**Kick-off: head section for a grain bin paddle sweep**

Farms and grain stores need to empty the last grain from flat-bottomed round bins without shovelling. We will build a paddle sweep: a chain drags paddles along the floor to the centre sump while the sweep creeps round the bin. This project is its head, the inner end, with the sump's gate. Volume is 400 a year.

**Must fit**
- The bought centre gearbox. It swivels on an 80 mm column, and its top is 216 mm above the floor. Its 1-1/4 in output shaft lies 123 mm above the floor, points to the rear and can be ordered to length. It gives 120 Nm at 300 rpm. The face 70 mm outboard of the column's axis has four 1/2 in threaded holes on a 110 mm square.
- The bin's rod, which pulls the gate 240 mm toward the wall.
- The outer sections, a later project. They have 45 degree peaked roofs, help to carry the head, and take their other sizes from it.

**Targets**
- Move 120 m³/h of grain.
- Leave no more than 10 mm of grain on the floor.
- Stay under 800 mm high on a level floor, below the temperature cables.
- Weigh at most 210 kg with gearbox and gate, for the dealers' hoist.
- Shift at least 80 mm in or out to suit the bin, in steps of 30 mm or less.
- Cross 20 mm bumps.
- Take up 100 mm of wear in the paddle chain's loop, from outside, with wrenches.
- Withstand 30 kPa on top in a full bin, and start under 1 m of grain.
- Admit no 12 mm test finger to the drive. The paddles may run open, as nobody is in the bin then.

The air is full of dust and chaff.

We are a sheet-metal and welding shop. Deep channels foul our press brake's ram, and we will make no hard press tools or moulds.

**Design reasoning**

Sizes along the head are measured from the shaft at its foot. "Front" is the side of the uncleared grain.

**What the brief asks of the structure**

- Chain pull: 120 Nm / 0.054 m sprocket radius = 2.2 kN.
- Starting under 1 m of grain: 770 kg/m³ x 9.81 x 1 m = 7.6 kPa. On a roof of 0.38 m² that is 2.9 kN. I design for 4 kN.
- Wheel load: if two wheels carried this and the whole 184 kg, each would bear (4,000 + 1,805) / 2 = 2.9 kN. Holding the head level adds to this.
- Full bin: 30 kPa x 0.38 m² = 11 kN. The check returns to this.

**1. Moving the grain: eight teeth and rubber paddles**

CA550 chain has a 41.4 mm pitch. Eight teeth advance it 331 mm a turn. A 229 x 137 mm paddle, less its notch for chain and sprocket, covers 0.0296 m², so 300 rpm sweeps 176 m³/h. The target needs about 70 % filling. Six teeth would sweep 132 m³/h and need the paddles almost brim-full. Twelve would make the housing 52 mm deeper.

Paddles sit on every sixth link, 248 mm apart, but for one gap of eight links. They are 10 mm rubber belting and run 5 mm above the floor. Steel blades could not bend over a bump.

**2. Getting over the gearbox: 15 degrees**

The chain must turn round above a gearbox 216 mm high, and the paddles reach 158 mm from the head shaft.

- At 10 degrees the head shaft would be 379 mm up, and the paddles would strike the edge of the gearbox's top.
- At 20 degrees the high end would stand 818 mm up.
- At 15 degrees the shaft is 478 mm up, the paddles clear by about 90 mm (60 mm with the head shifted fully in), and the top is at 705 mm.

The paddles therefore leave the floor at the foot of the incline. A deep rear skirt with a rubber drag pushes the grain below them forward and keeps it heaped within their reach.

**3. Housing: one inverted U and a divider**

Cover and divider are 2.66 mm steel. In 5 mm plate the two would weigh about 30 kg more and use up the mass allowance.

The cover's deepest side is 256 mm and its roof 260 mm wide. With single 90 degree corners, the first side would swing to within 3 mm of the ram's centre plane as the second is bent. Two 45 degree bends a corner keep it about 140 mm away.

**4. Return run: a deck**

A hold-down idler loses, because the paddles span the side of the chain on which it would press. The return paddles slide on the divider instead. Three openings let carried grain fall back, and a 20 degree ramp leads the paddles on.

The foot sprocket's teeth are topped to a 54 mm radius, which leaves 4.7 mm below the returning rollers. Full 58 mm teeth would leave 0.7 mm. The paddles pass 8 mm below the roof and touch it when the chain is tight, so the peak plate sits on weld studs and the roof stays smooth inside.

**5. Tension: move the head shaft**

Each head bearing slides 80 mm on a zinc-plated plate, drawn by a 5/8 in rod with a nut on either side of an ear. From the initial setting 58 mm remains, or 116 mm of loop. Taking out two links needs 41 mm of travel, so the adjustment can start again.

**6. Drive: two hinged chain cases**

The distance from gearbox shaft to head shaft runs from about 349 to 394 mm over take-up and radial setting, and changes with each bump. One direct chain would have 90 mm of slack to lose. Two chains in arms of 287 and 203 mm, hinged on the shafts, keep their centre distances.

A bearing in either wall supports each sprocket on both sides. The chains run 118 mm apart, which leaves 1.6 mm between the facing bearing rings. Acetal rollers take up chain wear. Their slots are 10.3 mm wide and admit small grain, so each case has an 11 mm drain at its lowest point.

The gearbox shaft alone would turn bare for about 90 mm on either side of the pivot bracket's bearing. Two 127 mm tubes, welded to the plate that carries this bearing, enclose it. They end 9 mm short of the gearbox and of the lower case, which swings round the same shaft. Through 11 mm holes a hex key reaches the bearings' screws and grain drains.

**7. Following the floor**

A head bolted rigidly to the gearbox would load its column at every bump. Instead, a stabilizer swings on a pin at the gearbox, and lock arms swing on bushings at the head. A 20 mm rise turns the stabilizer 1.6 degrees (20 mm over 739 mm).

Lock-arm holes at 2 in pitch and stabilizer holes at 3 in pitch give 1 in steps, up to 4 in each way.

Skids under 5.8 kN would resist the creep with about 2.3 kN at a friction of 0.4. Two 152 mm wheels roll instead, their axles toed 15 degrees toward the bin's centre.

**8. Shafts**

The foot, head and joint shafts are 31.7 mm C45, to suit 1-1/4 in bearings. At the head sprocket's keyseat a 27.2 mm circle of metal remains. 120 Nm gives 30 MPa of shear there, and the chain pull about 90 MPa of bending. This alternates at every turn, so fatigue at the keyseat has yet to be worked out.

**9. Sump gate**

The gate slides on the floor below a fixed cover. A 4 mm guide in the gate's window holds the cover 1.3 mm above it before coating. The window's ends stop the gate after 240 mm.

**Making, at 400 a year**

- *Sheet and plate pieces:* laser cut, bent where needed, powder coated. They need bend reliefs and flanges long enough for the die. Slide plates, yokes and backing plates are zinc plated.
- *Stabilizer, pivot bracket, tighteners, chain cases:* mild steel, MIG welded, then coated. The torch needs room.
- *Shafts, pivot pin, bushings:* C45, turned and zinc plated; keyseats milled with round ends.
- *Paddle-chain sprockets:* turned from C45, teeth milled and induction hardened. The keyway is broached through.
- *Paddles and drag:* cut with a steel-rule die, the paddles from three-ply conveyor belting, the drag from rubber sheet.
- *Tension rollers:* turned from acetal bar.
- *Bought:* chain, drive sprockets, bearings, wheels, gearbox, keys and fasteners.

**Assembly**

1. Weld and coat the weldments.
2. Set the sump parts and gearbox. Bolt on the pivot bracket. Its outboard bearing sits over a 73 mm hole with slack nuts until the gearbox screws are tight, because the gearbox already locates that shaft. A socket on an extension reaches these nuts through the open end of the outer guard. Pin on the stabilizer.
3. Put the peak plate on the cover's studs. Bolt in the divider with its caster cheeks, then the drag and clamp. Side bolts point outward, so their threads miss the paddles.
4. Add sprockets, shafts, bearings and tighteners, then the end cap.
5. Fit bushings, lock arms and casters. Bolt the lock arms to the stabilizer.
6. Build the upper chain case, then the lower: inner wall, sprockets, chain, outer wall with band.
7. Bolt the paddles to the chain, feed it through, and set both tighteners alike.

**Check against the brief**

| Target | Verdict |
|---|---|
| 120 m³/h | To be tested: 176 m³/h swept, about 70 % filling needed |
| 10 mm left on floor | Met outboard of the incline (5 mm). Missed below it: a heap is left for the broom. Question to the buyer: may it stay, if the drive is locked off before anyone sweeps it up? |
| Height 800 mm | Met, 705 mm |
| Mass 210 kg | Met as drawn, 184 kg. To be worked out again with the covers for bearing rings and shaft ends, the gate's lug and the rework for the full bin, all three of which the model still lacks |
| Shift 80 mm, steps of 30 mm | Met, 102 mm in 25.4 mm steps |
| 20 mm bumps | Met by the hinges' travel where both wheels rise together: 1.6 degrees, of 32 at the stabilizer's pin and 8.3 at the bushings. To be tested under one wheel, as the hinges do not let the head roll and the gearbox's column takes the twist. Before release, check that it bears this: 5.8 kN x 0.264 m = 1.5 kNm with all the load on one wheel, plus what holding the head level adds |
| 100 mm of chain wear | Met, 116 mm |
| Start under 1 m of grain | Open: I expect the cover to yield at the casters if the wheels alone carry the head and 4 kN. To be tested once it is reworked |
| 30 kPa in a full bin | Missed: designed for 4 kN, not 11 kN. Before release, cover, casters and their brackets must be reworked for at least (11,000 + 1,805) / 2 = 6.4 kN a wheel, plus what the outer sections add in holding the head level, as the roof's middle is 620 mm along the head and the wheels only 186 mm. This may use up the 26 kg of mass left. The gate's 2.66 mm sheet bears the 30 kPa too: to be worked out when the sump's size is known |
| 12 mm finger | Met at the drive chains, widest opening 11 mm, and at the gearbox shaft, whose guards leave 9 mm at their ends and 11 mm in their holes. Missed where the other bearings' inner rings and the shafts' ends turn in the open. They are smooth, but covers for them have yet to be worked out, and the model has none |
| Gearbox and gate rod | Gearbox: met, the bracket's holes match its face. Rod: missed, the gate has no fixing for it yet. Before release it needs a lug underneath, sized to the rod's end and clear of the sump's edge over the 240 mm. Question to the buyer: what are the sizes of that end and of the sump? |
| Outer sections | Roof: met, the peak plate slopes 45 degrees. Joint: its strength in helping to carry the head isn't shown, and belongs in the full-bin rework |
| Dust and chaff | Not shown. To be worked out: ignition by hot bearings, rubbing paddles or static charge. To be tested: wear in the chain cases, whose slots and drains admit dust |

**Weak spots still open**

- If the wheels alone carry the head and 4 kN, I expect the cover to yield locally along the top of each caster's foot. The bracket's bend relief may do the same. The rework for the full bin must cure both.
- If all 2.2 kN of chain pull returned through the lock arms, the front wall would be near yield at its bushing. Their real share must be worked out, and the wall backed with a plate if it needs one.
- The paddles pass the pivot bolts' heads by only 3.5 mm. If the chain's sideways play uses this up, they must be narrower.
- A tight return run has only 8 mm to lift before it rubs on the roof. If tests show wear or heat there, the roof must be raised.

design.py (build123d, millimetres) builds the pieces and their assembly, and ends with product, the parts list, where each made piece names the folder of its shop programs. Part 1 of 2:

FILE: design.py
"""Head section of a grain bin paddle sweep, on its centre pivot, with the paddle chain fed through."""
from cmath import phase, rect
from collections import defaultdict
from contextlib import contextmanager
from math import acos, atan2, cos, degrees, hypot, pi, radians, sin, sqrt, tan

from build123d import *


INCH = 25.4
SHEET, PLATE, BAR = 2.66, 5, 10  # 12 gauge, and two plate thicknesses; a bend's radius is one thickness
PLAY = 0.8  # round a bolt

# Inch fasteners: diameter, threads an inch, across flats, nut height, round head's diameter and height
UNC = {"5/16": (7.94, 18, 12.7, 7.2, 18, 4.2), "3/8": (9.53, 16, 14.3, 8.8, 21, 4.8), "1/2": (12.7, 13, 19, 11.4, 27, 6.4),
       "5/8": (15.88, 11, 23.8, 13.9, 33, 8), "3/4": (19.05, 10, 28.6, 16.3, 40, 9.5)}
NECKS = {"5/16": 4, "3/8": 4, "1/2": 7.1, "3/4": 10.3}  # ASME B18.5 square necks at their deepest; the two small sizes are short-neck bolts
NUTS = {"Small flange nut": "5/16", "Flange nut": "3/8", "Paddle locknut": "3/8", "Locknut": "1/2", "Adjuster nut": "5/8", "Pivot locknut": "3/4"}
CARRIAGE_BOLTS = {"Sheet bolt": ("5/16", 0.75), "Drag bolt": ("5/16", 1), "Short bolt": ("3/8", 0.75), "Plate bolt": ("3/8", 1),
                  "Long bolt": ("3/8", 1.25), "Slide bolt": ("3/8", 1.5), "Yoke bolt": ("3/8", 1.75), "Spacer bolt": ("3/8", 3.25),
                  "Arm bolt": ("1/2", 1.5), "Pivot bolt": ("3/4", 3.25)}
HEX_BOLTS = {"Axle bolt": ("1/2", 3.5), "Gearbox screw": ("1/2", 1.25)}

# CA550 chain, sprockets, shafts and keys
PITCH, ROLLER_D, PIN_D, PIN_L, LINK_H, LINK_T, LINK_INNER, LINK_OUTER = 41.4, 16.7, 7.1, 35, 19.3, 2.7, 10.1, 13
TEETH, TIP_R, SEAT_R, SEAT_PLAY, FLANK, SPROCKET_W, SPROCKET_BORE = 8, 58, 8.6, 1.6, 30, 19, 31.8
PITCH_R = PITCH / 2 / sin(pi / TEETH)
IDLER_R = 54  # the middle sprocket's teeth are topped, so that the return run passes clear over them
BEVEL_L, BEVEL = 6, 20  # the teeth's sides lead the chain on
HUB_D, HUB_FILLET, DRIVE_HUB_END, SET_SCREW, SET_SCREW_L, SET_SCREW_WAY, THREAD_R = 57, 0.8, 25.4, 8, 10, 8.5, 36
DRIVE_SCREW_Z = (SPROCKET_W / 2 + DRIVE_HUB_END) / 2
BORE, CHAMFER = 31.75, 2  # 1-1/4 bearing bore
SHAFT_D = BORE - 0.04  # slips into the bearings when plated
KEY, DRIVE_KEY, KEY_L, KEYSEAT_L = 7.94, 6.35, 31.75, 40  # 5/16 square keys in the conveyor; in the drive 1/4, as ANSI B17.1 has for this shaft
KEY_TOP = {key: sqrt(SHAFT_D**2 - key**2) / 2 + key / 2 for key in (KEY, DRIVE_KEY)}
KEY_PLAY, KEYWAY_OVER, KEYWAY_R, DRIVE_KEY_Z = 0.06, 0.5, 0.5, (DRIVE_HUB_END - SPROCKET_W / 2) / 2
FLANGE, FLANGE_T, FLANGE_BOLTS = 108, 14, 82.6  # UCF206-20 bearing
ROUND_FLANGE_D, ROUND_FLANGE_T, ROUND_FLANGE_BOLTS, BULGE_D, BULGE_W, BULGE_ROOT = 113, 5.2, 90.5, 68, 19, 71  # SBPF206-20 bearing
BULGE_HOLE = BULGE_ROOT + 0.5  # takes its cup when painted
FLOAT_HOLE = BULGE_ROOT + 2  # lets the cup settle on a shaft that other bearings already locate
RING_D, RING_SCREW = 44, 6  # the bearings' inner rings

PADDLE_W, PADDLE_T, PADDLE_REACH, PADDLE_BACK, NOTCH_W, NOTCH_DEPTH = 228.6, 10, 104, 33, 38, 45
PADDLE_HALF = [(NOTCH_W / 2, NOTCH_DEPTH - PADDLE_BACK, 2), (NOTCH_W / 2, -PADDLE_BACK, 2), (PADDLE_W / 2, -PADDLE_BACK, 2), (PADDLE_W / 2, PADDLE_REACH, 2)]
PADDLE_OUTLINE = PADDLE_HALF + [(-x, y, radius) for x, y, radius in reversed(PADDLE_HALF)]
PADDLE_BOLTS = [(-57, 21), (57, 21)]  # F17 attachment: across, and out from the chain
LINKS, TAIL = 95, 1236  # as far as the strand is laid out
FED_LINK = 22  # the last link that stays level while the chain runs on by one paddle
PADDLE_LINKS = [*range(1, 90, 6), 93]  # every sixth link; the loop's odd gap comes before the last

# Housing: s runs up the slope from the middle shaft, h square to it; x toward the bin's centre, z above the floor
INCLINE, SHAFT_Z, INSIDE = 15, 163, 130
OUTSIDE, CORNER_FLAT = INSIDE + SHEET, 3
TOP_H, FOOT_S, END_S, EDGE_H, SLIDE_EDGE_H, WALL_H = 182, -33, 1414, -10, -52, -74
DECK_H, DECK_FOOT_S, DECK_END_S, REAR_WALL_H, NOTCH_H = 34, -68, 990, -148, -12
RAMP_L, RAMP_ANGLE, RELIEF = 75, 20, 6
CHEEK_FOOT, CHEEK_TOP, CHEEK_H = (80, 250), (120, 210), 170
SKIRT_X, SKIRT_Z, MOUTH_X = 686, 43, -82
TAB_X, TAB_Z, TAB_L, JOGGLE, JOGGLE_L = -142, (168, 314), 46, 13, 12  # the tabs step out by a painted sheet, to lap the next section
TAB_STEP = JOGGLE_L * sin(radians(JOGGLE)) + 3 * SHEET * (1 - cos(radians(JOGGLE)))
DRAG_L, DRAG_H, DRAG_T, DRAG_Z = 777, 63.5, 6, 12
DRAG_X, DRAG_HOLES, DRAG_SLOT = (SKIRT_X + MOUTH_X) / 2, [(x, SKIRT_Z + 10) for x in (0, 305, 610)], DRAG_Z
HEAD_S, HEAD_H, SLOT_S, TAKE_UP = 1168, 13, 1186, 80
SLIDE_FROM, SLIDE_TO, YOKE_L, YOKE_T, ROD_FROM, ROD_L = 1013, 1366, 114, 6, 86, 203
ROD_Y = PLATE + FLANGE_T + YOKE_T + UNC["5/8"][0] / 2
PEAK_TIP_X, PEAK_EAVE, PEAK_TAB, STUD_L, STUD_FOOT_D = 374, 172, (84, 324), 15.9, 12.5

# Casters, stabilizer, gearbox and sump
WHEEL_D, WHEEL_W, HUB_W, WHEEL_X, WHEEL_Y, TOE = 152.4, 50.8, 56, 186, 264, 15
FORK_W, FORK_STEP, FORK_TOP, CASTER_FOOT_Z = 108, 157, 200, (219, 356)
BAR_W, BAR_Y, BAR_Z, PIN_X, PIVOT_PIN_D, PIVOT_PIN_L, PIVOT_HOLE = 63.5, 159, 128, 963, 19.05, 394, 20
LYNCH_D, LYNCH_HOLE, LYNCH_Y = 6.35, 6.6, 184.5
ARM_Y, ARM_X, ARM_HOLES, BAR_HOLES = BAR_Y + BAR, 672, 2 * INCH, 3 * INCH
PIPE_D, PIPE_WALL, BEAM_W, BEAM_H, BEAM_WALL, BEAM_Y = 48.3, 3.7, 63.5, 50.8, 4.8, ARM_Y + 1
BUSH_X, BUSH_Z, BUSH_D, BUSH_BORE, BUSH_L, WASHER_T = 224, 182, 50, 19.5, 48, 4
BUSH_NECK_D, BUSH_NECK_L, BUSH_CHAMFER, ARM_EYE = 31.2, BAR + 3, 0.5, 32  # the lock arm swings on it with the bolt tight; its end play takes up the widths of cover and stabilizer
BUSH_RECESS_D, BUSH_RECESS_L = 28, 6  # takes the bolt's square neck
CENTRE_X, GEARBOX, GEARBOX_W, GEARBOX_Z, GEARBOX_BOLTS, COLUMN_D, LOCK_WASHER_T = 1146, 140, 144, 123, 110, 80, 3.2
SUMP_FROM, SUMP_TO, SUMP_W, LID_TO, LID_W, LID_STEP, LID_LIP = 1315, 490, 670, 885, 196, 33, 80
GATE_TRAVEL, GUIDE_L, GUIDE_W, GUIDE_T, PLUG_D = 240, 150, 120, 4, 16  # the guide holds the sump cover clear of the painted gate
GUIDE_END = CENTRE_X - LID_TO - 10

# Pivot kit: two closed chain cases, hinged together behind the head, with a bearing on each side of every sprocket
LOWER_L, UPPER_L, CASE_R, BAND_R, CASE_W, BEARING_EAR_R = 287, 203, 80, 75, 2.25 * INCH, 68
LOWER_CHAIN_Y, UPPER_CHAIN_Y, KIT_SHAFT_END = 357, 239, 60
SLACK = {LOWER_L: 12.5, UPPER_L: 19}  # degrees by which the roller tilts each half of a new chain's slack strand
TENSIONER_D, TENSIONER_W, TENSIONER_BORE, TENSIONER_SLOT = 32, CASE_W - 1, 16.5, (-57, -5)
SPACER_D, SPACER_X, SPACER_Y = 15.9, 72, 24
DRAIN_W, DRAIN_ANGLE = 11, {LOWER_L: 142, UPPER_L: 230}  # at each case's lowest point; wider than the roller's slots, narrower than a finger
GUARD_D, GUARD_WALL, GUARD_GAP = 127, 3, 9  # tubes round the gearbox's shaft, on either side of the bearing ear; the gap keeps a finger out
INNER_GUARD_L = BEAM_Y + BAR - GEARBOX_W / 2 - GUARD_GAP
OUTER_GUARD_L = LOWER_CHAIN_Y - CASE_W / 2 - PLATE - (BEAM_Y + BAR + PLATE) - GUARD_GAP
ROUND_RING_Z = 19.6  # a round bearing's ring screw, from the plate
LOWER_KEYSEAT, UPPER_KEYSEAT = [(y + DRIVE_KEY_Z, DRIVE_KEY) for y in (LOWER_CHAIN_Y, UPPER_CHAIN_Y)]
SHAFTS = {"Middle shaft": (-179, 179, [(0, KEY)]),  # ends, and each keyseat's middle and width
          "Head shaft": (-185, UPPER_CHAIN_Y + KIT_SHAFT_END, [(0, KEY), UPPER_KEYSEAT]),
          "Joint shaft": (UPPER_CHAIN_Y - KIT_SHAFT_END, LOWER_CHAIN_Y + KIT_SHAFT_END, [UPPER_KEYSEAT, LOWER_KEYSEAT])}


def flange(plane, a, b, angle, t):
    """For a bend at the edge a-b (the metal lies on its right; + bends up): the plane beyond it, its axis, and the edge's frame."""
    edge = plane * Pos(*a) * Rot(0, 0, degrees(atan2(b[1] - a[1], b[0] - a[0])))
    centre = Pos(0, 0, 2 * t if angle > 0 else -t)
    return edge * centre * Rot(angle, 0, 0) * centre.inverse(), (edge * centre).x_axis, edge


def fold(plane, a, b, angle, t):
    """Adds that bend to the open part and returns the flange's plane: x along the edge, y away from it."""
    beyond, axis, edge = flange(plane, a, b, angle, t)
    length = hypot(b[0] - a[0], b[1] - a[1])
    section = Face(Wire.make_polygon([(0, 0, 0), (length, 0, 0), (length, 0, t), (0, 0, t)])).moved(edge)
    revolve(section, axis if angle > 0 else -axis, abs(angle))
    return Plane(beyond)


def outline(*corners):
    """Starts the open sketch with a polygon; a third number rounds that corner."""
    Polygon(*[corner[:2] for corner in corners], align=None)
    for x, y, radius in (corner for corner in corners if len(corner) == 3):
        fillet(vertices().sort_by_distance((x, y, 0))[0], radius)


def punch(frame, seats, size):
    """Square holes for carriage bolts, in the open part that stands at frame."""
    with Locations(*[frame.inverse() * seat for seat in seats]):
        Box(UNC[size][0] + PLAY, UNC[size][0] + PLAY, 30, mode=Mode.SUBTRACT)


def both(*places):
    """Places behind the chain, then their twins in front of it."""
    planes = [[(v.X, -v.Y, v.Z) for v in (p.origin, p.x_dir, p.z_dir)] for p in map(Plane, places)]
    return [*places, *[Location(Plane(*plane)) for plane in planes]]


def level(x, z, *radius):
    """A point over the floor, as s and h."""
    point = complex(x, z - SHAFT_Z) * rect(1, -radians(INCLINE))
    return point.real, point.imag, *radius


def square(pitch, across=None):
    return [Pos(i * pitch / 2, j * (across or pitch) / 2) for i in (1, -1) for j in (1, -1)]


# Frames: x toward the bin's centre, y up, z to the rear
SIDE = Location(Plane((0, 0, 0), x_dir=(-1, 0, 0), z_dir=(0, 1, 0)))
HEAD = SIDE * Pos(0, SHAFT_Z) * Rot(0, 0, INCLINE)
UP, OVER = Rot(-90, 0, 0), Rot(180, 0, 0)
CASTER = SIDE * Pos(WHEEL_X, 0, WHEEL_Y) * Rot(0, 90 + TOE, 0)  # its axle points to the bin's centre
CASTER_REACH = (WHEEL_Y - OUTSIDE - PLATE * (2 - 1.5 * sin(radians(TOE)))) / cos(radians(TOE))
LOCK_ARM = SIDE * Pos(0, BAR_Z)

# The peak's faces slope 45 degrees from a level ridge and meet the cover along a slanted line
PEAK_BEND = degrees(acos(cos(radians(INCLINE)) * cos(pi / 4)))
PEAK_TAPER = tan(radians(INCLINE)) / cos(pi / 4)
PEAK_Z = SHAFT_Z + (TOP_H + 2 * SHEET * (1 - cos(radians(PEAK_BEND)))) / cos(radians(INCLINE)) + PEAK_TIP_X * tan(radians(INCLINE))
PEAK = Pos(-PEAK_TIP_X, 0, PEAK_Z)
ROOF = Pos(0, SHEET * sin(pi / 4), 0) * Rot(-45, 0, 0)
PEAK_EDGE = [(x, x * PEAK_TAPER) for x in PEAK_TAB]

# Where the carriage bolts' heads bear; side bolts point outward, so that their threads miss the paddles
ROW_BOLTS = both(*[HEAD * Pos(92 + 216 * i, 6, INSIDE - SHEET) for i in range(5)])
CAP_SIDE_BOLTS = both(HEAD * Pos(END_S - 19, -5, INSIDE - 2 * SHEET))
CAP_TOP_BOLTS = both(HEAD * Pos(END_S - 19, TOP_H, 76) * UP * OVER)
ROOF_BOLTS = both(*[PEAK * ROOF * Pos(PEAK_TIP_X + 114, y, SHEET) * OVER for y in (38, 150)])
TAB_BOLTS = both(*[SIDE * Pos(-111, z, INSIDE + TAB_STEP - SHEET) for z in (189, 287)])
SLIDE_BOLTS = both(*[HEAD * Pos(SLOT_S, HEAD_H, INSIDE) * p for p in square(311, 97)])
MIDDLE_BOLTS = both(*[SIDE * Pos(0, SHAFT_Z, INSIDE) * p for p in square(FLANGE_BOLTS)])
HEAD_BOLTS = both(*[HEAD * Pos(HEAD_S, HEAD_H, INSIDE) * p for p in square(FLANGE_BOLTS)])
CASTER_BOLTS = both(*[SIDE * Pos(122, z, INSIDE - PLATE) for z in (243, 338)])
FORK_BOLTS = [CASTER * Pos(x, FORK_TOP - 16, 1.5 * PLATE) * OVER for x in (-38, 38)]
BUSH_BOLTS = both(SIDE * Pos(BUSH_X, BUSH_Z, INSIDE - SHEET))
DRAG_BOLTS = [SIDE * Pos(x, z, INSIDE - SHEET) for x, z in DRAG_HOLES]
KIT_BOLTS = [Rot(0, 0, a) * Pos(ROUND_FLANGE_BOLTS / 2, 0) for a in (0, 120, 240)]
# The peak stands on weld studs, which leave the roof smooth inside: where tension lifts the return run, its paddles slide along there
PEAK_STUDS = both(*[PEAK * flange(ROOF, *PEAK_EDGE, PEAK_BEND, SHEET)[0] * Pos(x, 20) for x in (18, 238)])


def make_cover():
    length, cut, top = END_S - FOOT_S, CORNER_FLAT * cos(pi / 4), Pos(0, TOP_H - SHEET) * UP
    half, bend_h, tab = INSIDE - SHEET - cut, TOP_H - 2 * SHEET - cut, TAB_Z[1] - TAB_Z[0]
    with BuildPart() as cover:
        with BuildSketch(Plane(top)):
            outline((FOOT_S, -half), (END_S, -half), (END_S, half), (FOOT_S, half))
        extrude(amount=SHEET)
        for edge in (((FOOT_S, half), (END_S, half)), ((END_S, -half), (FOOT_S, -half))):
            corner = fold(top, *edge, -45, SHEET)  # two bends a corner, so that the deep sides clear the ram
            with BuildSketch(corner):
                Rectangle(length, CORNER_FLAT, align=Align.MIN)
            extrude(amount=SHEET)
            fold(Location(corner), (0, CORNER_FLAT), (length, CORNER_FLAT), -45, SHEET)
        with BuildSketch(Plane.XY.offset(INSIDE), Plane.XY.offset(-OUTSIDE)):
            outline((END_S, bend_h), (FOOT_S, bend_h), level(MOUTH_X + 6, TAB_Z[1]), level(MOUTH_X, TAB_Z[1]),
                    level(MOUTH_X, 136), level(-54, 129), level(-54, 105), level(50, 105), (60, WALL_H),
                    (262, WALL_H, 10), (262, EDGE_H, 5), (986, EDGE_H, 5), (1005, SLIDE_EDGE_H, 5), (END_S, SLIDE_EDGE_H))
            Circle(22, mode=Mode.SUBTRACT)
            with Locations((SLOT_S, HEAD_H)):
                take_up_slots()
        extrude(amount=SHEET)
        for wall, angle in ((INSIDE, JOGGLE), (-OUTSIDE, -JOGGLE)):
            joggle = fold(Pos(0, 0, wall), *[level(MOUTH_X, z) for z in TAB_Z], angle, SHEET)
            with BuildSketch(joggle):
                Rectangle(tab, JOGGLE_L, align=Align.MIN)
            extrude(amount=SHEET)
            with BuildSketch(fold(Location(joggle), (0, JOGGLE_L), (tab, JOGGLE_L), -angle, SHEET)):
                outline((0, 0), (tab, 0), (tab, TAB_L, 12), (0, TAB_L, 12))
            extrude(amount=SHEET)
        punch(HEAD, ROW_BOLTS + CAP_SIDE_BOLTS + CAP_TOP_BOLTS, "5/16")
        punch(HEAD, TAB_BOLTS + SLIDE_BOLTS + MIDDLE_BOLTS + CASTER_BOLTS, "3/8")
        punch(HEAD, BUSH_BOLTS, "3/4")
    return cover.part


def take_up_slots():
    SlotCenterToCenter(TAKE_UP, 44, mode=Mode.SUBTRACT)
    with GridLocations(0, FLANGE_BOLTS, 1, 2):
        Rectangle(FLANGE_BOLTS + TAKE_UP + UNC["3/8"][0], UNC["3/8"][0] + PLAY, mode=Mode.SUBTRACT)


def make_divider():
    """Carries the return run; its rear wall comes down as a skirt behind the paddles."""
    half, deck, bend_h = INSIDE - 2 * SHEET, Pos(0, DECK_H - SHEET) * UP, DECK_H - 2 * SHEET
    top = [(END_S, 15), (1370, 15), (1370, NOTCH_H, 5), (DECK_END_S, NOTCH_H, 5), (DECK_END_S, bend_h), (DECK_FOOT_S, bend_h), (DECK_FOOT_S, 15)]
    with BuildPart() as divider:
        with BuildSketch(Plane(deck)):
            outline((DECK_FOOT_S, -half), (DECK_END_S, -half), (DECK_END_S, half), (DECK_FOOT_S, half))
            RectangleRounded(106, 28, 5, mode=Mode.SUBTRACT)
            with Locations(*[(s, 0) for s in (330, 600, 870)]):  # carried-over grain falls back
                RectangleRounded(90, 180, 30, mode=Mode.SUBTRACT)
        extrude(amount=SHEET)
        fold(deck, (DECK_FOOT_S, half), (DECK_END_S, half), -90, SHEET)
        fold(deck, (DECK_END_S, -half), (DECK_FOOT_S, -half), -90, SHEET)
        with BuildSketch(fold(deck, (DECK_END_S, half - RELIEF), (DECK_END_S, RELIEF - half), -RAMP_ANGLE, SHEET)):  # leads the sagging paddles on to the deck
            outline((0, 0), (2 * (half - RELIEF), 0), (2 * (half - RELIEF), RAMP_L, 10), (0, RAMP_L, 10))
        extrude(amount=SHEET)
        with BuildSketch(Plane.XY.offset(-INSIDE)):
            outline(*top, level(-70, 136), level(-54, 129), level(-54, 105), level(50, 105), (60, WALL_H), (END_S, WALL_H))
            Circle(20.5, mode=Mode.SUBTRACT)
        with BuildSketch(Plane.XY.offset(INSIDE - SHEET)):
            outline(*top, level(MOUTH_X, 136), level(MOUTH_X, SKIRT_Z), level(SKIRT_X, SKIRT_Z), level(SKIRT_X, 193.5), (END_S, REAR_WALL_H))
            Circle(20.5, mode=Mode.SUBTRACT)
        extrude(amount=SHEET)
        with Locations(*[(50, DECK_H, k * INSIDE) for k in (1, -1)]):  # room for a bearing bolt's head
            Box(32, 38, 90, mode=Mode.SUBTRACT)
        punch(HEAD, ROW_BOLTS + CAP_SIDE_BOLTS + DRAG_BOLTS, "5/16")
        with BuildSketch(), Locations((SLOT_S, HEAD_H)):
            RectangleRounded(FLANGE + TAKE_UP, FLANGE, 12)  # clears the head bearings' bolts over their whole travel
        extrude(amount=OUTSIDE, both=True, mode=Mode.SUBTRACT)
        punch(HEAD, MIDDLE_BOLTS[1::2] + SLIDE_BOLTS[1::2], "3/8")
        punch(HEAD, BUSH_BOLTS, "3/4")
    return divider.part


def make_caster_cheek():
    """Stands on the divider's edge behind a caster's bolts, and keeps their load off the cover's thin side."""
    with BuildPart() as cheek:
        with BuildSketch():
            outline((CHEEK_FOOT[0], DECK_H), (CHEEK_FOOT[1], DECK_H), (CHEEK_TOP[1], CHEEK_H, 12), (CHEEK_TOP[0], CHEEK_H, 12))
        extrude(amount=PLATE)
        punch(HEAD * Pos(0, 0, INSIDE - PLATE), CASTER_BOLTS[:2], "3/8")
    return cheek.part


def make_end_cap():
    half, top, face = INSIDE - 3 * SHEET, TOP_H - 3 * SHEET, Pos(END_S - SHEET, 0) * Rot(0, 90, 0)
    with BuildPart() as cap:
        with BuildSketch(Plane(face)):
            outline((-half, WALL_H), (half, WALL_H), (half, top), (-half, top))
        extrude(amount=SHEET)
        for a, b in (((-half + 6, top), (half - 6, top)), ((half, top - 6), (half, WALL_H)), ((-half, WALL_H), (-half, top - 6))):
            length = hypot(b[0] - a[0], b[1] - a[1])
            with BuildSketch(fold(face, a, b, -90, SHEET)):
                outline((0, 0), (length, 0), (length, 28, 5), (0, 28, 5))
            extrude(amount=SHEET)
        punch(HEAD, CAP_SIDE_BOLTS + CAP_TOP_BOLTS, "5/16")
    return cap.part

def make_peak_plate():
    """Leads from the flat cover into the peaked roof of the next section."""
    end, length = PEAK_TIP_X - TAB_X - 4, (PEAK_TAB[1] - PEAK_TAB[0]) * hypot(1, PEAK_TAPER)
    with BuildPart() as peak:
        with BuildSketch(Plane(ROOF)):
            outline((4, 0), (end, 0), (end, PEAK_EAVE, 10), (PEAK_EAVE / PEAK_TAPER, PEAK_EAVE), (4, 4 * PEAK_TAPER))
        extrude(amount=SHEET)
        with BuildSketch(fold(ROOF, *PEAK_EDGE, PEAK_BEND, SHEET)):
            outline((0, 0), (length, 0), (length, 35, 14), (0, 35, 14))
        extrude(amount=SHEET)
        mirror(about=Plane.XZ)
        fold(ROOF, (end, 0), (4, 0), -90, SHEET)
        punch(PEAK, ROOF_BOLTS, "3/8")
        with Locations(*[PEAK.inverse() * stud for stud in PEAK_STUDS]):
            Cylinder(STUD_FOOT_D / 2 + PLAY, 3 * SHEET, mode=Mode.SUBTRACT)
    return peak.part


def make_drag():
    with BuildPart() as drag:
        with BuildSketch():
            with Locations((DRAG_X, DRAG_Z + DRAG_H / 2)):
                Rectangle(DRAG_L, DRAG_H)
            with Locations(*[(x, z + DRAG_SLOT / 2) for x, z in DRAG_HOLES]):
                SlotCenterToCenter(DRAG_SLOT, UNC["5/16"][0] + PLAY, rotation=90, mode=Mode.SUBTRACT)  # lets it down to the floor
        extrude(amount=DRAG_T)
    return drag.part

def make_drag_clamp():
    top = DRAG_Z + DRAG_H + 2
    with BuildPart() as clamp:
        with BuildSketch():
            outline((MOUTH_X, 32), (SKIRT_X, 32), (SKIRT_X, top), (MOUTH_X, top))
        extrude(amount=SHEET)
        with BuildSketch(fold(Location(), (MOUTH_X, top), (SKIRT_X, top), -25, SHEET)):
            Rectangle(SKIRT_X - MOUTH_X, 12, align=Align.MIN)
        extrude(amount=SHEET)
        punch(SIDE * Pos(0, 0, INSIDE + DRAG_T), DRAG_BOLTS, "5/16")
    return clamp.part


def make_slide_plate():
    start, end, half, rod = SLIDE_FROM - SLOT_S, SLIDE_TO - PLATE - SLOT_S, HEAD_H - SLIDE_EDGE_H, ROD_Y - 2 * PLATE
    with BuildPart() as slide:
        with BuildSketch():
            outline((start, -half, 8), (end, -half), (end, half), (start, half, 8))
            take_up_slots()
        extrude(amount=PLATE)
        with BuildSketch(fold(Location(), (end, half), (end, -half), 90, PLATE)):
            outline((0, 0), (2 * half, 0), (2 * half, 12, 8), (half, rod + 23, 30), (0, 12, 8))
            with Locations((half, rod)):
                Circle(8.5, mode=Mode.SUBTRACT)
        extrude(amount=PLATE)
        punch(HEAD * Pos(SLOT_S, HEAD_H, OUTSIDE), SLIDE_BOLTS[:4], "3/8")
    return slide.part


def make_yoke():
    """Lies under the two outer nuts of a head bearing and carries the tightener's rod."""
    bolt = FLANGE_BOLTS / 2
    with BuildPart() as yoke:
        with BuildSketch():
            outline((bolt - 14, -bolt - 19, 11), (YOKE_L, -16, 8), (YOKE_L, 16, 8), (bolt - 14, bolt + 19, 11))
            Circle(42, mode=Mode.SUBTRACT)
            with Locations(*square(FLANGE_BOLTS)[:2]):
                Circle(5.25, mode=Mode.SUBTRACT)
        extrude(amount=YOKE_T)
    return yoke.part


def make_shaft(start, end, keyseats):
    with BuildPart() as shaft:
        with BuildSketch(Plane.XY.offset(start)):
            Circle(SHAFT_D / 2)
        extrude(amount=end - start)
        chamfer(shaft.edges().filter_by(GeomType.CIRCLE), CHAMFER)
        for middle, key in keyseats:
            with BuildSketch(Plane.YZ.offset(KEY_TOP[key] - key)), Locations((0, middle)):
                SlotOverall(KEYSEAT_L, key, rotation=90)
            extrude(amount=key, mode=Mode.SUBTRACT)
    return shaft.part


def make_middle_shaft():
    return make_shaft(*SHAFTS["Middle shaft"])


def make_head_shaft():
    return make_shaft(*SHAFTS["Head shaft"])


def make_joint_shaft():
    return make_shaft(*SHAFTS["Joint shaft"])


def sprocket_teeth(tip_r):
    """A tooth stands on x."""
    x, y, lean = -SEAT_R * sin(radians(FLANK)), SEAT_R * cos(radians(FLANK)) + SEAT_PLAY / 2, tan(radians(FLANK))
    with BuildSketch() as teeth:
        Circle(tip_r)
        with PolarLocations(PITCH_R, TEETH, 180 / TEETH):
            SlotCenterToCenter(SEAT_PLAY, 2 * SEAT_R, rotation=90, mode=Mode.SUBTRACT)
            Polygon((x, -y), (x + 12, -y - 12 * lean), (x + 12, y + 12 * lean), (x, y), align=None, mode=Mode.SUBTRACT)
        fillet([v for v in teeth.vertices() if hypot(v.X, v.Y) > tip_r - 0.1], 3)
    return teeth.sketch


def make_hubbed_sprocket(tip_r, hub_from, hub_to, key, screw_z):
    half, teeth = SPROCKET_W / 2, sprocket_teeth(tip_r)
    with BuildPart() as sprocket:
        extrude(teeth, half, both=True)
        with BuildSketch(Plane.XZ):
            outline((tip_r - BEVEL_L, half), (tip_r + BEVEL_L, half - 2 * BEVEL_L * tan(radians(BEVEL))), (tip_r + BEVEL_L, half))
            mirror(about=Plane.XZ)
        revolve(axis=Axis.Z, mode=Mode.SUBTRACT)
        with BuildSketch(Plane.XY.offset(hub_from)):
            Circle(HUB_D / 2)
        extrude(amount=hub_to - hub_from)
        fillet([e for e in sprocket.edges().filter_by(GeomType.CIRCLE) if abs(e.radius - HUB_D / 2) + abs(abs(e.arc_center.Z) - half) < 0.01], HUB_FILLET)
        Hole(SPROCKET_BORE / 2)
        with BuildSketch():
            RectangleRounded(KEY_TOP[key] + KEYWAY_OVER, key + KEY_PLAY, KEYWAY_R, align=(Align.MIN, Align.CENTER))
        extrude(amount=hub_to, both=True, mode=Mode.SUBTRACT)
        with BuildSketch(Plane.YZ), Locations((0, screw_z)):  # set screw on the key
            Circle(SET_SCREW / 2)
        extrude(amount=tip_r, mode=Mode.SUBTRACT)
    return sprocket.part


def make_sprocket(tip_r=TIP_R):
    """Its hub is as long as the key and passes through the paddles' notches, so the set screw goes in through a tooth."""
    body = make_hubbed_sprocket(tip_r, -KEY_L / 2, KEY_L / 2, KEY, 0)
    with BuildPart() as sprocket:
        add(body)
        with BuildSketch():
            outline((THREAD_R - SET_SCREW_WAY / 2 / tan(radians(59)), 0), (THREAD_R, SET_SCREW_WAY / 2), (tip_r + 1, SET_SCREW_WAY / 2), (tip_r + 1, 0))
        revolve(axis=Axis.X, mode=Mode.SUBTRACT)
    return sprocket.part


def make_idler_sprocket():
    return make_sprocket(IDLER_R)


def make_paddle():
    """Its y points out from the chain's line."""
    with BuildPart() as paddle:
        with BuildSketch():
            outline(*PADDLE_OUTLINE)
            with Locations(*PADDLE_BOLTS):
                Rectangle(UNC["3/8"][0] + PLAY, UNC["3/8"][0] + PLAY, mode=Mode.SUBTRACT)
        extrude(amount=PADDLE_T)
    return paddle.part


def make_backing_plate():
    with BuildPart() as plate:
        with BuildSketch():
            SlotArc(Edge.make_three_point_arc(PADDLE_BOLTS[0], (0, 37), PADDLE_BOLTS[1]), 38)
            with Locations(*PADDLE_BOLTS):
                Rectangle(UNC["3/8"][0] + PLAY, UNC["3/8"][0] + PLAY, mode=Mode.SUBTRACT)
        extrude(amount=SHEET)
    return plate.part


def make_rear_caster_bracket():
    web, (low, high), half = Pos(0, 0, -PLATE / 2), CASTER_FOOT_Z, FORK_W / 2
    rib = (-38, FORK_TOP + 3), (114, 338)
    length = hypot(rib[1][0] - rib[0][0], rib[1][1] - rib[0][1])
    with BuildPart() as bracket:
        with BuildSketch(Plane(web)):
            outline((-half, FORK_TOP - 32, 8), (half + 2, FORK_TOP - 32, 10), (112, low, 12), (CASTER_REACH, low), (CASTER_REACH, high),
                    (124, high, 4), (120, 337, 3), rib[1], rib[0], (-half, FORK_TOP + 3, 8))
        extrude(amount=PLATE)
        with BuildSketch(fold(web, *rib, 90, PLATE)):
            outline((0, 0), (length, 0), (length, 44, 12), (0, 44, 12))
        extrude(amount=PLATE)
        with BuildSketch(fold(web, (CASTER_REACH, high), (CASTER_REACH, low), TOE - 90, PLATE)):
            outline((0, 0), (high - low, 0), (high - low, 43, 10), (0, 43, 10))
        extrude(amount=PLATE)
        punch(CASTER, CASTER_BOLTS[:2] + FORK_BOLTS, "3/8")
    return bracket.part


def make_front_caster_bracket():
    return mirror(make_rear_caster_bracket(), Plane.XZ)


def make_fork():
    half, knee, step, neck = FORK_W / 2, FORK_STEP + 2 * PLATE, HUB_W / 2 - 3.5 * PLATE, Pos(0, 0, PLATE / 2)
    leg = FORK_STEP - PLATE - WHEEL_D / 2
    with BuildPart() as fork:
        with BuildSketch(Plane(neck)):
            outline((-half, knee), (half, knee), (half, FORK_TOP, 10), (-half, FORK_TOP, 10))
        extrude(amount=PLATE)
        shoulder = fold(neck, (half, knee), (-half, knee), 90, PLATE)
        with BuildSketch(shoulder):
            Rectangle(FORK_W, step, align=Align.MIN)
        extrude(amount=PLATE)
        with BuildSketch(fold(Location(shoulder), (0, step), (FORK_W, step), -90, PLATE)):
            outline((0, 0), (FORK_W, 0), (FORK_W, 12), (half + 18, leg + 26, 24), (half - 18, leg + 26, 24), (0, 12))
            with Locations((half, leg)):
                Circle((UNC["1/2"][0] + PLAY) / 2, mode=Mode.SUBTRACT)
        extrude(amount=PLATE)
        punch(CASTER, FORK_BOLTS, "3/8")
    return fork.part


def make_lock_arm():
    tail, rise = ARM_X - 10 * ARM_HOLES, BUSH_Z - BAR_Z
    with BuildPart() as arm:
        with BuildSketch():
            with Locations(((ARM_X + tail) / 2, 0)):
                SlotCenterToCenter(ARM_X - tail, BAR_W)
            with Locations((BUSH_X, rise / 2)):
                SlotCenterToCenter(rise, 60, rotation=90)
            fillet([v for v in vertices() if abs(v.Y - BAR_W / 2) < 0.1 and abs(v.X - BUSH_X) < 31], 20)
            with Locations((BUSH_X, rise)):
                Circle(ARM_EYE / 2, mode=Mode.SUBTRACT)
            with Locations(*[(tail + i * ARM_HOLES, 0) for i in range(11)]):
                Rectangle(UNC["1/2"][0] + PLAY, UNC["1/2"][0] + PLAY, mode=Mode.SUBTRACT)
        extrude(amount=BAR / 2, both=True)
    return arm.part


def make_pivot_bushing():
    with BuildPart() as bushing:
        with BuildSketch(Plane.XZ):
            outline((BUSH_BORE / 2, BUSH_RECESS_L), (BUSH_RECESS_D / 2, BUSH_RECESS_L), (BUSH_RECESS_D / 2, 0), (BUSH_D / 2, 0),
                    (BUSH_D / 2, BUSH_L - BUSH_NECK_L), (BUSH_NECK_D / 2, BUSH_L - BUSH_NECK_L),
                    (BUSH_NECK_D / 2, BUSH_L - BUSH_CHAMFER), (BUSH_NECK_D / 2 - BUSH_CHAMFER, BUSH_L), (BUSH_BORE / 2, BUSH_L))
        revolve(axis=Axis.Z)
    return bushing.part


def make_stabilizer_bar():
    """Its 3 inch holes and the lock arm's 2 inch holes set the wall clearance inch by inch."""
    holes = [ARM_X + i * BAR_HOLES for i in range(-4, 4)]
    with BuildPart() as bar:
        with BuildSketch():
            with Locations(((PIN_X + holes[0]) / 2, 0)):
                SlotCenterToCenter(PIN_X - holes[0], BAR_W)
            with Locations(*[(x, 0) for x in holes]):
                Circle((UNC["1/2"][0] + PLAY) / 2, mode=Mode.SUBTRACT)
            with Locations((PIN_X, 0)):
                Circle(PIVOT_HOLE / 2, mode=Mode.SUBTRACT)
        extrude(amount=BAR / 2, both=True)
    return bar.part


def make_stabilizer_tube():
    with BuildPart() as tube:
        with BuildSketch():
            Circle(PIPE_D / 2)
            Circle(PIPE_D / 2 - PIPE_WALL, mode=Mode.SUBTRACT)
        extrude(amount=BAR_Y, both=True)
    return tube.part


def make_bracket_plate():
    with BuildPart() as plate:
        with BuildSketch():
            RectangleRounded(GEARBOX_W, GEARBOX + 4, 12)
            with Locations(*square(GEARBOX_BOLTS)):
                Circle((UNC["1/2"][0] + PLAY) / 2, mode=Mode.SUBTRACT)
        extrude(amount=BAR)
    return plate.part


def make_bracket_beam():
    with BuildPart() as beam:
        with BuildSketch():
            RectangleRounded(BEAM_W, BEAM_H, 2 * BEAM_WALL)
            RectangleRounded(BEAM_W - 2 * BEAM_WALL, BEAM_H - 2 * BEAM_WALL, BEAM_WALL, mode=Mode.SUBTRACT)
        extrude(amount=BEAM_Y, both=True)
    return beam.part


def make_bracket_ear():
    length, half = CENTRE_X - GEARBOX / 2 - BAR + 3 - PIN_X, BAR_W / 2
    with BuildPart() as ear:
        with BuildSketch():
            outline((0, -half), (length, -half, 10), (length, half, 10), (0, half))
            Circle(half)
            Circle(PIVOT_HOLE / 2, mode=Mode.SUBTRACT)
        extrude(amount=BAR / 2, both=True)
    return ear.part


def bearing_holes(d=BULGE_HOLE):
    """For a pressed flange bearing, in the open sketch."""
    Circle(d / 2, mode=Mode.SUBTRACT)
    with Locations(*KIT_BOLTS):
        Rectangle(UNC["3/8"][0] + PLAY, UNC["3/8"][0] + PLAY, mode=Mode.SUBTRACT)


def make_bearing_ear():
    """Reaches from the rear bracket ear to the gearbox's shaft, and carries it."""
    tail, half = PIN_X + 45 - CENTRE_X, 22
    with BuildPart() as ear:
        with BuildSketch():
            outline((tail, -half, 8), (0, -half), (0, half), (tail, half, 8))
            Circle(BEARING_EAR_R)
            fillet([v for v in vertices() if abs(hypot(v.X, v.Y) - BEARING_EAR_R) < 0.1 and v.X < 0 < abs(v.Y)], 15)
            bearing_holes(FLOAT_HOLE)
        extrude(amount=PLATE)
    return ear.part


def make_shaft_guard(length, *holes):
    """Each hole is given by its angle and its place along the tube."""
    with BuildPart() as guard:
        add(make_round(GUARD_D, length, GUARD_D - 2 * GUARD_WALL))
        with Locations(*[Pos(0, 0, z) * Rot(0, 0, angle) * Rot(0, 90, 0) for angle, z in holes]):
            Cylinder(DRAIN_W / 2, GUARD_D, align=(Align.CENTER, Align.CENTER, Align.MIN), mode=Mode.SUBTRACT)
    return guard.part


def make_inner_guard():
    return make_shaft_guard(INNER_GUARD_L, (-90, INNER_GUARD_L - 12))


def make_outer_guard():
    """A drain, and a way in to the ring screws of the bearings at its two ends."""
    return make_shaft_guard(OUTER_GUARD_L, (-90, 12), (180, ROUND_RING_Z),
                            (degrees(phase(JOINT - OUTPUT)), OUTER_GUARD_L + GUARD_GAP - ROUND_RING_Z))


def make_pivot_pin():
    with BuildPart() as pin:
        Cylinder(PIVOT_PIN_D / 2, PIVOT_PIN_L)
        chamfer(pin.edges().filter_by(GeomType.CIRCLE), CHAMFER)
        with Locations((0, 0, LYNCH_Y), (0, 0, -LYNCH_Y)):
            Cylinder(LYNCH_HOLE / 2, PIVOT_PIN_D, rotation=(90, 0, 0), mode=Mode.SUBTRACT)
    return pin.part


def make_sump_plate():
    """The gate of the bin's sump, drawn shut. It is pulled toward the wall for sweeping, and the grain falls in round the gearbox."""
    with BuildPart() as plate:
        with BuildSketch():
            with Locations((CENTRE_X - (SUMP_FROM + SUMP_TO) / 2, 0)):
                Rectangle(SUMP_FROM - SUMP_TO, SUMP_W)
            with Locations((GUIDE_END, 0)):  # a window for the guide and a way out for the column, both under the sump cover
                Rectangle(GUIDE_L + GATE_TRAVEL, GUIDE_W + PLAY, align=(Align.MAX, Align.CENTER), mode=Mode.SUBTRACT)
                Rectangle(SUMP_FROM - LID_TO, COLUMN_D + 2, align=(Align.MAX, Align.CENTER), mode=Mode.SUBTRACT)
        extrude(amount=SHEET)
    return plate.part


def make_gate_guide():
    """Plug welded to the sump cover through its holes, so that no bead stands where the gate slides."""
    with BuildPart() as guide:
        with BuildSketch(), Locations((GUIDE_END - GUIDE_L / 2, 0)):
            RectangleRounded(GUIDE_L, GUIDE_W, 3)
            with GridLocations(GUIDE_L / 2, GUIDE_W / 2, 2, 2):
                Circle(PLUG_D / 2, mode=Mode.SUBTRACT)
        extrude(amount=GUIDE_T)
    return guide.part


def make_sump_cover():
    start, end, half, rise = CENTRE_X - SUMP_FROM + 2 * PLATE, CENTRE_X - LID_TO, LID_W / 2, LID_STEP - 3 * PLATE
    with BuildPart() as lid:
        with BuildSketch():
            outline((start, -half), (end, -half), (end, half), (start, half))
            Circle(COLUMN_D / 2 + 0.5, mode=Mode.SUBTRACT)
        extrude(amount=PLATE)
        riser = fold(Location(), (start, -half), (start, half), 90, PLATE)
        with BuildSketch(riser):
            Rectangle(LID_W, rise, align=Align.MIN)
        extrude(amount=PLATE)
        with BuildSketch(fold(Location(riser), (0, rise), (LID_W, rise), -90, PLATE)):
            Rectangle(LID_W, LID_LIP, align=Align.MIN)
        extrude(amount=PLATE)
    return lid.part


def spacer_places(length):
    return [Pos(x, SPACER_Y) for x in (SPACER_X, length - SPACER_X)]


def make_kit_arm(length):
    """Either wall of a chain case: the driving shaft at 0, the driven one at length, the slack strand below."""
    low, high = TENSIONER_SLOT
    with BuildPart() as arm:
        with BuildSketch():
            SlotCenterPoint((length / 2, 0), (0, 0), 2 * CASE_R)
            with Locations(Rot(0, 0, 180), Pos(length, 0)):
                bearing_holes()
            with Locations(*spacer_places(length)):
                Rectangle(UNC["3/8"][0] + PLAY, UNC["3/8"][0] + PLAY, mode=Mode.SUBTRACT)
            with Locations((length / 2, (low + high) / 2)):
                Rectangle(UNC["3/8"][0] + PLAY, UNC["3/8"][0] + high - low, mode=Mode.SUBTRACT)
        extrude(amount=PLATE)
    return arm.part


def make_lower_arm():
    return make_kit_arm(LOWER_L)


def make_upper_arm():
    return make_kit_arm(UPPER_L)


def make_kit_band(length):
    """Closes a chain case, but for a gap between its ends that lets out the grain which comes in by the roller's slots."""
    with BuildPart() as band:
        with BuildSketch():
            SlotCenterPoint((length / 2, 0), (0, 0), 2 * (BAND_R + SHEET))
            SlotCenterPoint((length / 2, 0), (0, 0), 2 * BAND_R, mode=Mode.SUBTRACT)
            with PolarLocations(BAND_R, 1, DRAIN_ANGLE[length]):
                Rectangle(4 * SHEET, DRAIN_W, mode=Mode.SUBTRACT)
        extrude(amount=CASE_W / 2, both=True)
    return band.part


def make_lower_band():
    return make_kit_band(LOWER_L)


def make_upper_band():
    return make_kit_band(UPPER_L)


def make_tension_roller():
    """Runs on a spacer that is clamped in the case's slots; their length takes up over 3 % of wear in the chain."""
    return make_round(TENSIONER_D, TENSIONER_W, TENSIONER_BORE)


# Bought parts, to their catalogue sizes
def make_carriage_bolt(size, inches):
    d, _, _, _, head_d, head_h = UNC[size]
    with BuildPart() as bolt:
        with BuildSketch(Plane.XZ):
            with BuildLine():
                Polyline((0, -head_h), (0, inches * INCH), (d / 2, inches * INCH), (d / 2, 0), (head_d / 2, 0), (head_d / 2, -0.8))
                TangentArc((0, -head_h), (head_d / 2, -0.8), tangent=(1, 0))
            make_face()
        revolve(axis=Axis.Z)
        Box(d, d, NECKS[size], align=(Align.CENTER, Align.CENTER, Align.MIN))
    return bolt.part

def make_hex_bolt(size, inches):
    d, _, flats, *_ = UNC[size]
    with BuildPart() as bolt:
        Cylinder(d / 2, inches * INCH, align=(Align.CENTER, Align.CENTER, Align.MIN))
        with BuildSketch():
            RegularPolygon(flats / 2, 6, major_radius=False)
        extrude(amount=-0.63 * d)
    return bolt.part


def make_nut(name):
    d, _, flats, height, *_ = UNC[NUTS[name]]
    with BuildPart() as nut:
        with BuildSketch():
            RegularPolygon(flats / 2, 6, major_radius=False)
        extrude(amount=height)
        if "flange" in name.lower():
            Cylinder(0.72 * flats, 1.6, align=(Align.CENTER, Align.CENTER, Align.MIN))
        if "locknut" in name.lower():
            Cylinder(0.47 * flats, 1.25 * height, align=(Align.CENTER, Align.CENTER, Align.MIN))
        Hole(d / 2)
    return nut.part


def make_round(d, length, bore=0):
    """Rods, washers and sleeves."""
    with BuildPart() as piece:
        Cylinder(d / 2, length, align=(Align.CENTER, Align.CENTER, Align.MIN))
        if bore:
            Hole(bore / 2)
    return piece.part


def make_peak_stud():
    with BuildPart() as stud:
        add(make_round(UNC["3/8"][0], STUD_L))
        add(make_round(STUD_FOOT_D, 2))
    return stud.part


def make_neck_washer():
    """Makes up a second sheet where a carriage bolt passes through only one."""
    with BuildPart() as washer:
        with BuildSketch():
            Circle(11)
            Rectangle(UNC["3/8"][0] + PLAY, UNC["3/8"][0] + PLAY, mode=Mode.SUBTRACT)
        extrude(amount=SHEET)
    return washer.part


def make_set_screw(d, length):
    """Its socket end is at the origin."""
    with BuildPart() as screw:
        Cylinder(d / 2, length, align=(Align.CENTER, Align.CENTER, Align.MAX))
        with BuildSketch():
            RegularPolygon(d / 4, 6, major_radius=False)
        extrude(amount=-0.4 * length, mode=Mode.SUBTRACT)
    return screw.part


def make_key(size):
    with BuildPart() as key:
        with Locations((KEY_TOP[size] - size / 2, 0)):
            Box(size, size, KEY_L)
    return key.part


def make_square_bearing():
    with BuildPart() as housing:
        with BuildSketch():
            RectangleRounded(FLANGE, FLANGE, 12)
        extrude(amount=FLANGE_T)
        Cylinder(39, 31, align=(Align.CENTER, Align.CENTER, Align.MIN))
        chamfer(housing.edges().sort_by(Axis.Z)[-1], 5)
        Hole(RING_D / 2 + 0.05)
        with Locations(*square(FLANGE_BOLTS)):
            Hole(6)
        with Locations(Pos(0, 41, 24) * Rot(-60, 0, 0)):  # grease nipple
            Cylinder(3.5, 14)
    return housing.part


def make_round_bearing():
    with BuildPart() as housing:
        Cylinder(ROUND_FLANGE_D / 2, ROUND_FLANGE_T, align=(Align.CENTER, Align.CENTER, Align.MIN))
        with Locations((0, 0, ROUND_FLANGE_T / 2)):
            Cylinder(BULGE_D / 2, BULGE_W)
        Cone(BULGE_D / 2, BULGE_ROOT / 2, (BULGE_W - ROUND_FLANGE_T) / 2, align=(Align.CENTER, Align.CENTER, Align.MAX))  # the cup's root radius, on the plate's side
        Hole(RING_D / 2 + 0.05)
        with Locations(*KIT_BOLTS):
            Hole(5.5)
    return housing.part


def make_inner_ring(length):
    """The turning part of a bearing; its set screw is at the origin's height."""
    with BuildPart() as ring:
        with Locations((0, 0, 5 - length / 2)):
            Cylinder(RING_D / 2, length)
        Hole(BORE / 2)
        with BuildSketch(Plane.YZ):
            Circle(RING_SCREW / 2)
        extrude(amount=-RING_D, mode=Mode.SUBTRACT)
    return ring.part

def make_wheel():
    r, half, hub = WHEEL_D / 2, WHEEL_W / 2, HUB_W / 2 - 0.5
    with BuildPart() as wheel:
        with BuildSketch(Plane.XZ):
            outline((9.6, 0), (r, 0), (r, half, 2), (r - 7, half), (r - 9, 6, 4), (30, 6, 4), (28, half, 2), (19, half), (19, hub), (9.6, hub))
            mirror(about=Plane.XZ)
        revolve(axis=Axis.Z)
    return wheel.part


def make_lynch_pin():
    with BuildPart() as pin:
        with Locations(Pos(0, -5) * UP):
            Cylinder(LYNCH_D / 2, 42)
        with Locations((0, PIVOT_PIN_D / 2 + 5, 2.5)):
            Box(10, 10, 11)
        add(make_lynch_ring(), mode=Mode.SUBTRACT)
    return pin.part


def make_lynch_ring():
    with BuildPart() as ring:
        with Locations((0, -6, 4.8)):
            Torus(21.5, 1.2)
    return ring.part


def make_gearbox_housing():
    with BuildPart() as housing:
        Box(GEARBOX, GEARBOX, GEARBOX_W)
        with Locations((0, GEARBOX / 2, 0)):
            Box(78, 46, 80)
        fillet(housing.edges().filter_by(Axis.Y), 3)
        with Locations((0, 0, GEARBOX_W / 2 + 8)):
            Cylinder(40, 16)
        with Locations((0, 0, 50)):
            Cylinder(BORE / 2, 100, align=(Align.CENTER, Align.CENTER, Align.MIN), mode=Mode.SUBTRACT)
        with Locations(Pos(0, -GEARBOX / 2) * UP * OVER):
            Hole(30.03, 40)
        with Locations(*[Pos(-GEARBOX / 2, 0) * Rot(0, -90, 0) * p for p in square(GEARBOX_BOLTS)]):
            Hole(UNC["1/2"][0] / 2, 28)
    return housing.part


def make_gearbox_column():  # it goes on down to the bin's unloading drive, which holds it and turns the shaft inside; cut off at the floor
    with BuildPart() as column:
        add(make_round(COLUMN_D, GEARBOX_Z - GEARBOX / 2))
        add(make_round(60, GEARBOX_Z - GEARBOX / 2 + 39))
    return column.part


def make_link(inner):
    z = LINK_INNER if inner else LINK_OUTER
    with BuildPart() as link:
        with BuildSketch(Plane.XY.offset(z), Plane.XY.offset(-z - LINK_T)):
            SlotCenterToCenter(PITCH, LINK_H)
        extrude(amount=LINK_T)
        with GridLocations(PITCH, 0, 2, 1):
            if inner:
                Cylinder(ROLLER_D / 2, 2 * z)
                Hole(PIN_D / 2 + 0.05)
            else:
                Cylinder(PIN_D / 2, PIN_L)
    return link.part


ON_LINK = Rot(0, 90, 0) * Rot(0, 0, 180)  # a paddle's axes on its link


def make_paddle_link():
    wing = ON_LINK * Pos(LINK_OUTER + 1.8, 7) * Rot(0, 0, 35)
    with BuildPart() as link:
        with BuildSketch(Plane(wing * UP)):
            outline((0, 0), (0, 29), (52, 29, 6), (52, 0))
        extrude(amount=LINK_T)
        with BuildSketch(Plane(wing)):
            outline((10, 0), (10, -30, 6), (52, -30, 6), (52, 0))
        extrude(amount=-LINK_T)
        with Locations(ON_LINK * Pos(*PADDLE_BOLTS[1])):
            Cylinder(5, 10, mode=Mode.SUBTRACT)
        mirror(about=Plane.XY)
        add(make_link(False))
    return link.part


def lay(start, route, first, count):
    """A chain's pins, a pitch apart along a route of (length, turn); points are x + jy."""
    def point(d):
        p, heading = start, 0
        for length, turn in route:
            run = min(d, length)
            bend = radians(turn) * run / length
            p += rect(2 * length / radians(turn) * sin(bend / 2) if turn else run, heading + bend / 2)
            heading, d = heading + bend, d - run
        return p
    pins = [point(first)]
    for _ in range(count - 1):
        for _ in range(8):
            first += PITCH - abs(point(first) - pins[-1])
        pins.append(point(first))
    return pins


def wrap(turn, radius=PITCH_R):
    return radius * radians(abs(turn)), turn


def tooth(pins, centre):
    """The angle of a sprocket's lowest tooth, with these pins in its seats."""
    return degrees(phase(min(pins, key=lambda p: abs(p - centre)) - centre)) % (360 / TEETH) - 90 - 180 / TEETH


def drive_loop(length, lead):
    """A drive chain's pins, round a sprocket at 0 and one at length with a tooth at the angle lead; and its tension roller's place."""
    slack, bend_r = SLACK[length], (TENSIONER_D + LINK_H) / 2
    leg, tilt = (length / 2 - (PITCH_R + bend_r) * sin(radians(slack))) / cos(radians(slack)), rect(1, -radians(slack))
    route = [wrap(180 + slack), (length, 0), wrap(180 + slack), (leg, 0), wrap(-2 * slack, bend_r), (leg, 0), wrap(180)]
    first = PITCH_R * radians((lead + slack + 180 / TEETH) % (360 / TEETH))
    pins = [length + p * tilt for p in lay(complex(0, -PITCH_R), route, first, round(2 * length / PITCH) + TEETH)]
    roller = length + complex(-leg, -PITCH_R - bend_r) * tilt
    gap = Wire.make_polygon([(p.real, p.imag) for p in pins]).distance_to((roller.real, roller.imag)) - bend_r
    return pins, Pos(length / 2, roller.imag + gap - 0.1)


def make_drive_chain(pins):
    pins = [(p.real, p.imag) for p in pins]
    with BuildPart() as chain:
        with BuildSketch(Plane.XY.offset(LINK_INNER), Plane.XY.offset(-LINK_OUTER - LINK_T)):
            for a, b in zip(pins, pins[1:] + pins[:1]):
                SlotCenterPoint(((a[0] + b[0]) / 2, (a[1] + b[1]) / 2), a, LINK_H)
        extrude(amount=LINK_OUTER + LINK_T - LINK_INNER)
        with Locations(*pins):
            Cylinder(ROLLER_D / 2, 2 * LINK_INNER)
            Cylinder(PIN_D / 2, PIN_L)
    return chain.part


# The paddle chain runs in along the floor, under the middle sprocket, up round the head sprocket and back over the divider
MIDDLE, OUTPUT = complex(0, SHAFT_Z), complex(CENTRE_X, GEARBOX_Z)
TOP = MIDDLE + complex(HEAD_S, HEAD_H) * rect(1, radians(INCLINE))
CLIMB, SAG_R = degrees(phase(TOP - MIDDLE)), 150
DESCENT = (TOP.imag - SHAFT_Z - PITCH_R * (1 - cos(radians(INCLINE)))) / sin(radians(INCLINE)) - SAG_R * tan(radians(INCLINE / 2))
ROUTE = [(TAIL, 0), wrap(CLIMB), (abs(TOP - MIDDLE), 0), wrap(180 + INCLINE - CLIMB), (DESCENT, 0), wrap(-INCLINE, SAG_R), (TAIL, 0)]
SPAN = abs(TOP - OUTPUT)
JOINT = OUTPUT + rect(LOWER_L, phase(TOP - OUTPUT) + acos((LOWER_L**2 + SPAN**2 - UPPER_L**2) / (2 * LOWER_L * SPAN)))


def strand(feed):
    """The paddle chain's pins and its links' headings when it has run so far."""
    pins = lay(complex(-TAIL, SHAFT_Z - PITCH_R), ROUTE, feed, LINKS + 1)
    return pins, [(degrees(phase(b - a)) + 45) % 360 - 45 for a, b in zip(pins, pins[1:])]


def spot(point, angle=0, y=0):
    return SIDE * Pos(point.real, point.imag, y) * Rot(0, 0, angle)


if __name__ == "__main__":
    places, bodies, order, joins, slack_screws = defaultdict(list), defaultdict(list, bin=[]), [], [], []

    def copy(body, piece, place):
        places[piece].append(place)
        bodies[body].append(name := f"{piece}-{len(places[piece])}")
        return name

    def bring(names, place, way=(0, 0, 1), travel=60):
        """A step of the order; way is given in the axes of place."""
        order.append({"put": names, "from": (place * Pos(way)).position - place.position, "travel": travel})

    def put(body, piece, spots, way=(0, 0, 1), travel=60):
        names = [copy(body, piece, place) for place in spots]
        for name, place in zip(names, spots):
            bring([name], place, way, travel)
        return names

    @contextmanager
    def aside(name, place=Location(), way=(0, 0, 1), travel=60):
        """What is put in this block is built aside, and then brought as one."""
        start = len(order)
        yield
        order[start:] = [{"group": name, "steps": order[start:]}]
        bring(["@" + name], place, way, travel)

    def bolt(body, kind, seats, grip, nut=None):
        size, inches = (CARRIAGE_BOLTS | HEX_BOLTS)[kind]
        put(body, kind, seats, (0, 0, -1), inches * INCH + 5)
        put(body, nut or next(n for n in NUTS if NUTS[n] == size), [seat * Pos(0, 0, grip) for seat in seats], travel=30)

    def weld(first, *others):  # MIG fillets; plug welds in the gate guide
        joins.extend([first, other, "weld"] for other in others)

    def bearing(body, kind, place, shaft_body, screw_at, way=(0, 0, 1)):
        ring = place * Pos(0, 0, screw_at)
        bring([copy(body, kind, place), copy(shaft_body, kind + " ring", ring)], place, way)
        return ring * Rot(0, -90, 0) * Pos(0, 0, SHAFT_D / 2 + 6)

    def flange_bearing(body, wall, shaft_body):
        """On a plate, with the bolts' heads behind it."""
        slack_screws.append((shaft_body, bearing(body, "Round bearing", wall * Pos(0, 0, PLATE), shaft_body, ROUND_RING_Z)))
        bolt(body, "Plate bolt", [wall * p for p in KIT_BOLTS], PLATE + ROUND_FLANGE_T)

    def tighten_rings():
        while slack_screws:
            body, place = slack_screws.pop()
            put(body, "Ring set screw", [place], travel=60 if body == "output shaft" else 20)  # in through the outer guard's holes

    def set_screw(body, place, key, travel):
        put(body, "Sprocket set screw", [place * Rot(0, 90, 0) * Pos(0, 0, KEY_TOP[key] + SET_SCREW_L)], travel=travel)

    # Each shaft stands as the chain from the next one down the drive has turned it
    pins, headings = strand(0)
    top_tooth, upper_slant, lower_slant = tooth(pins[:70], TOP), degrees(phase(TOP - JOINT)), degrees(phase(JOINT - OUTPUT))

    upper_pins, upper_roller = drive_loop(UPPER_L, top_tooth - upper_slant)
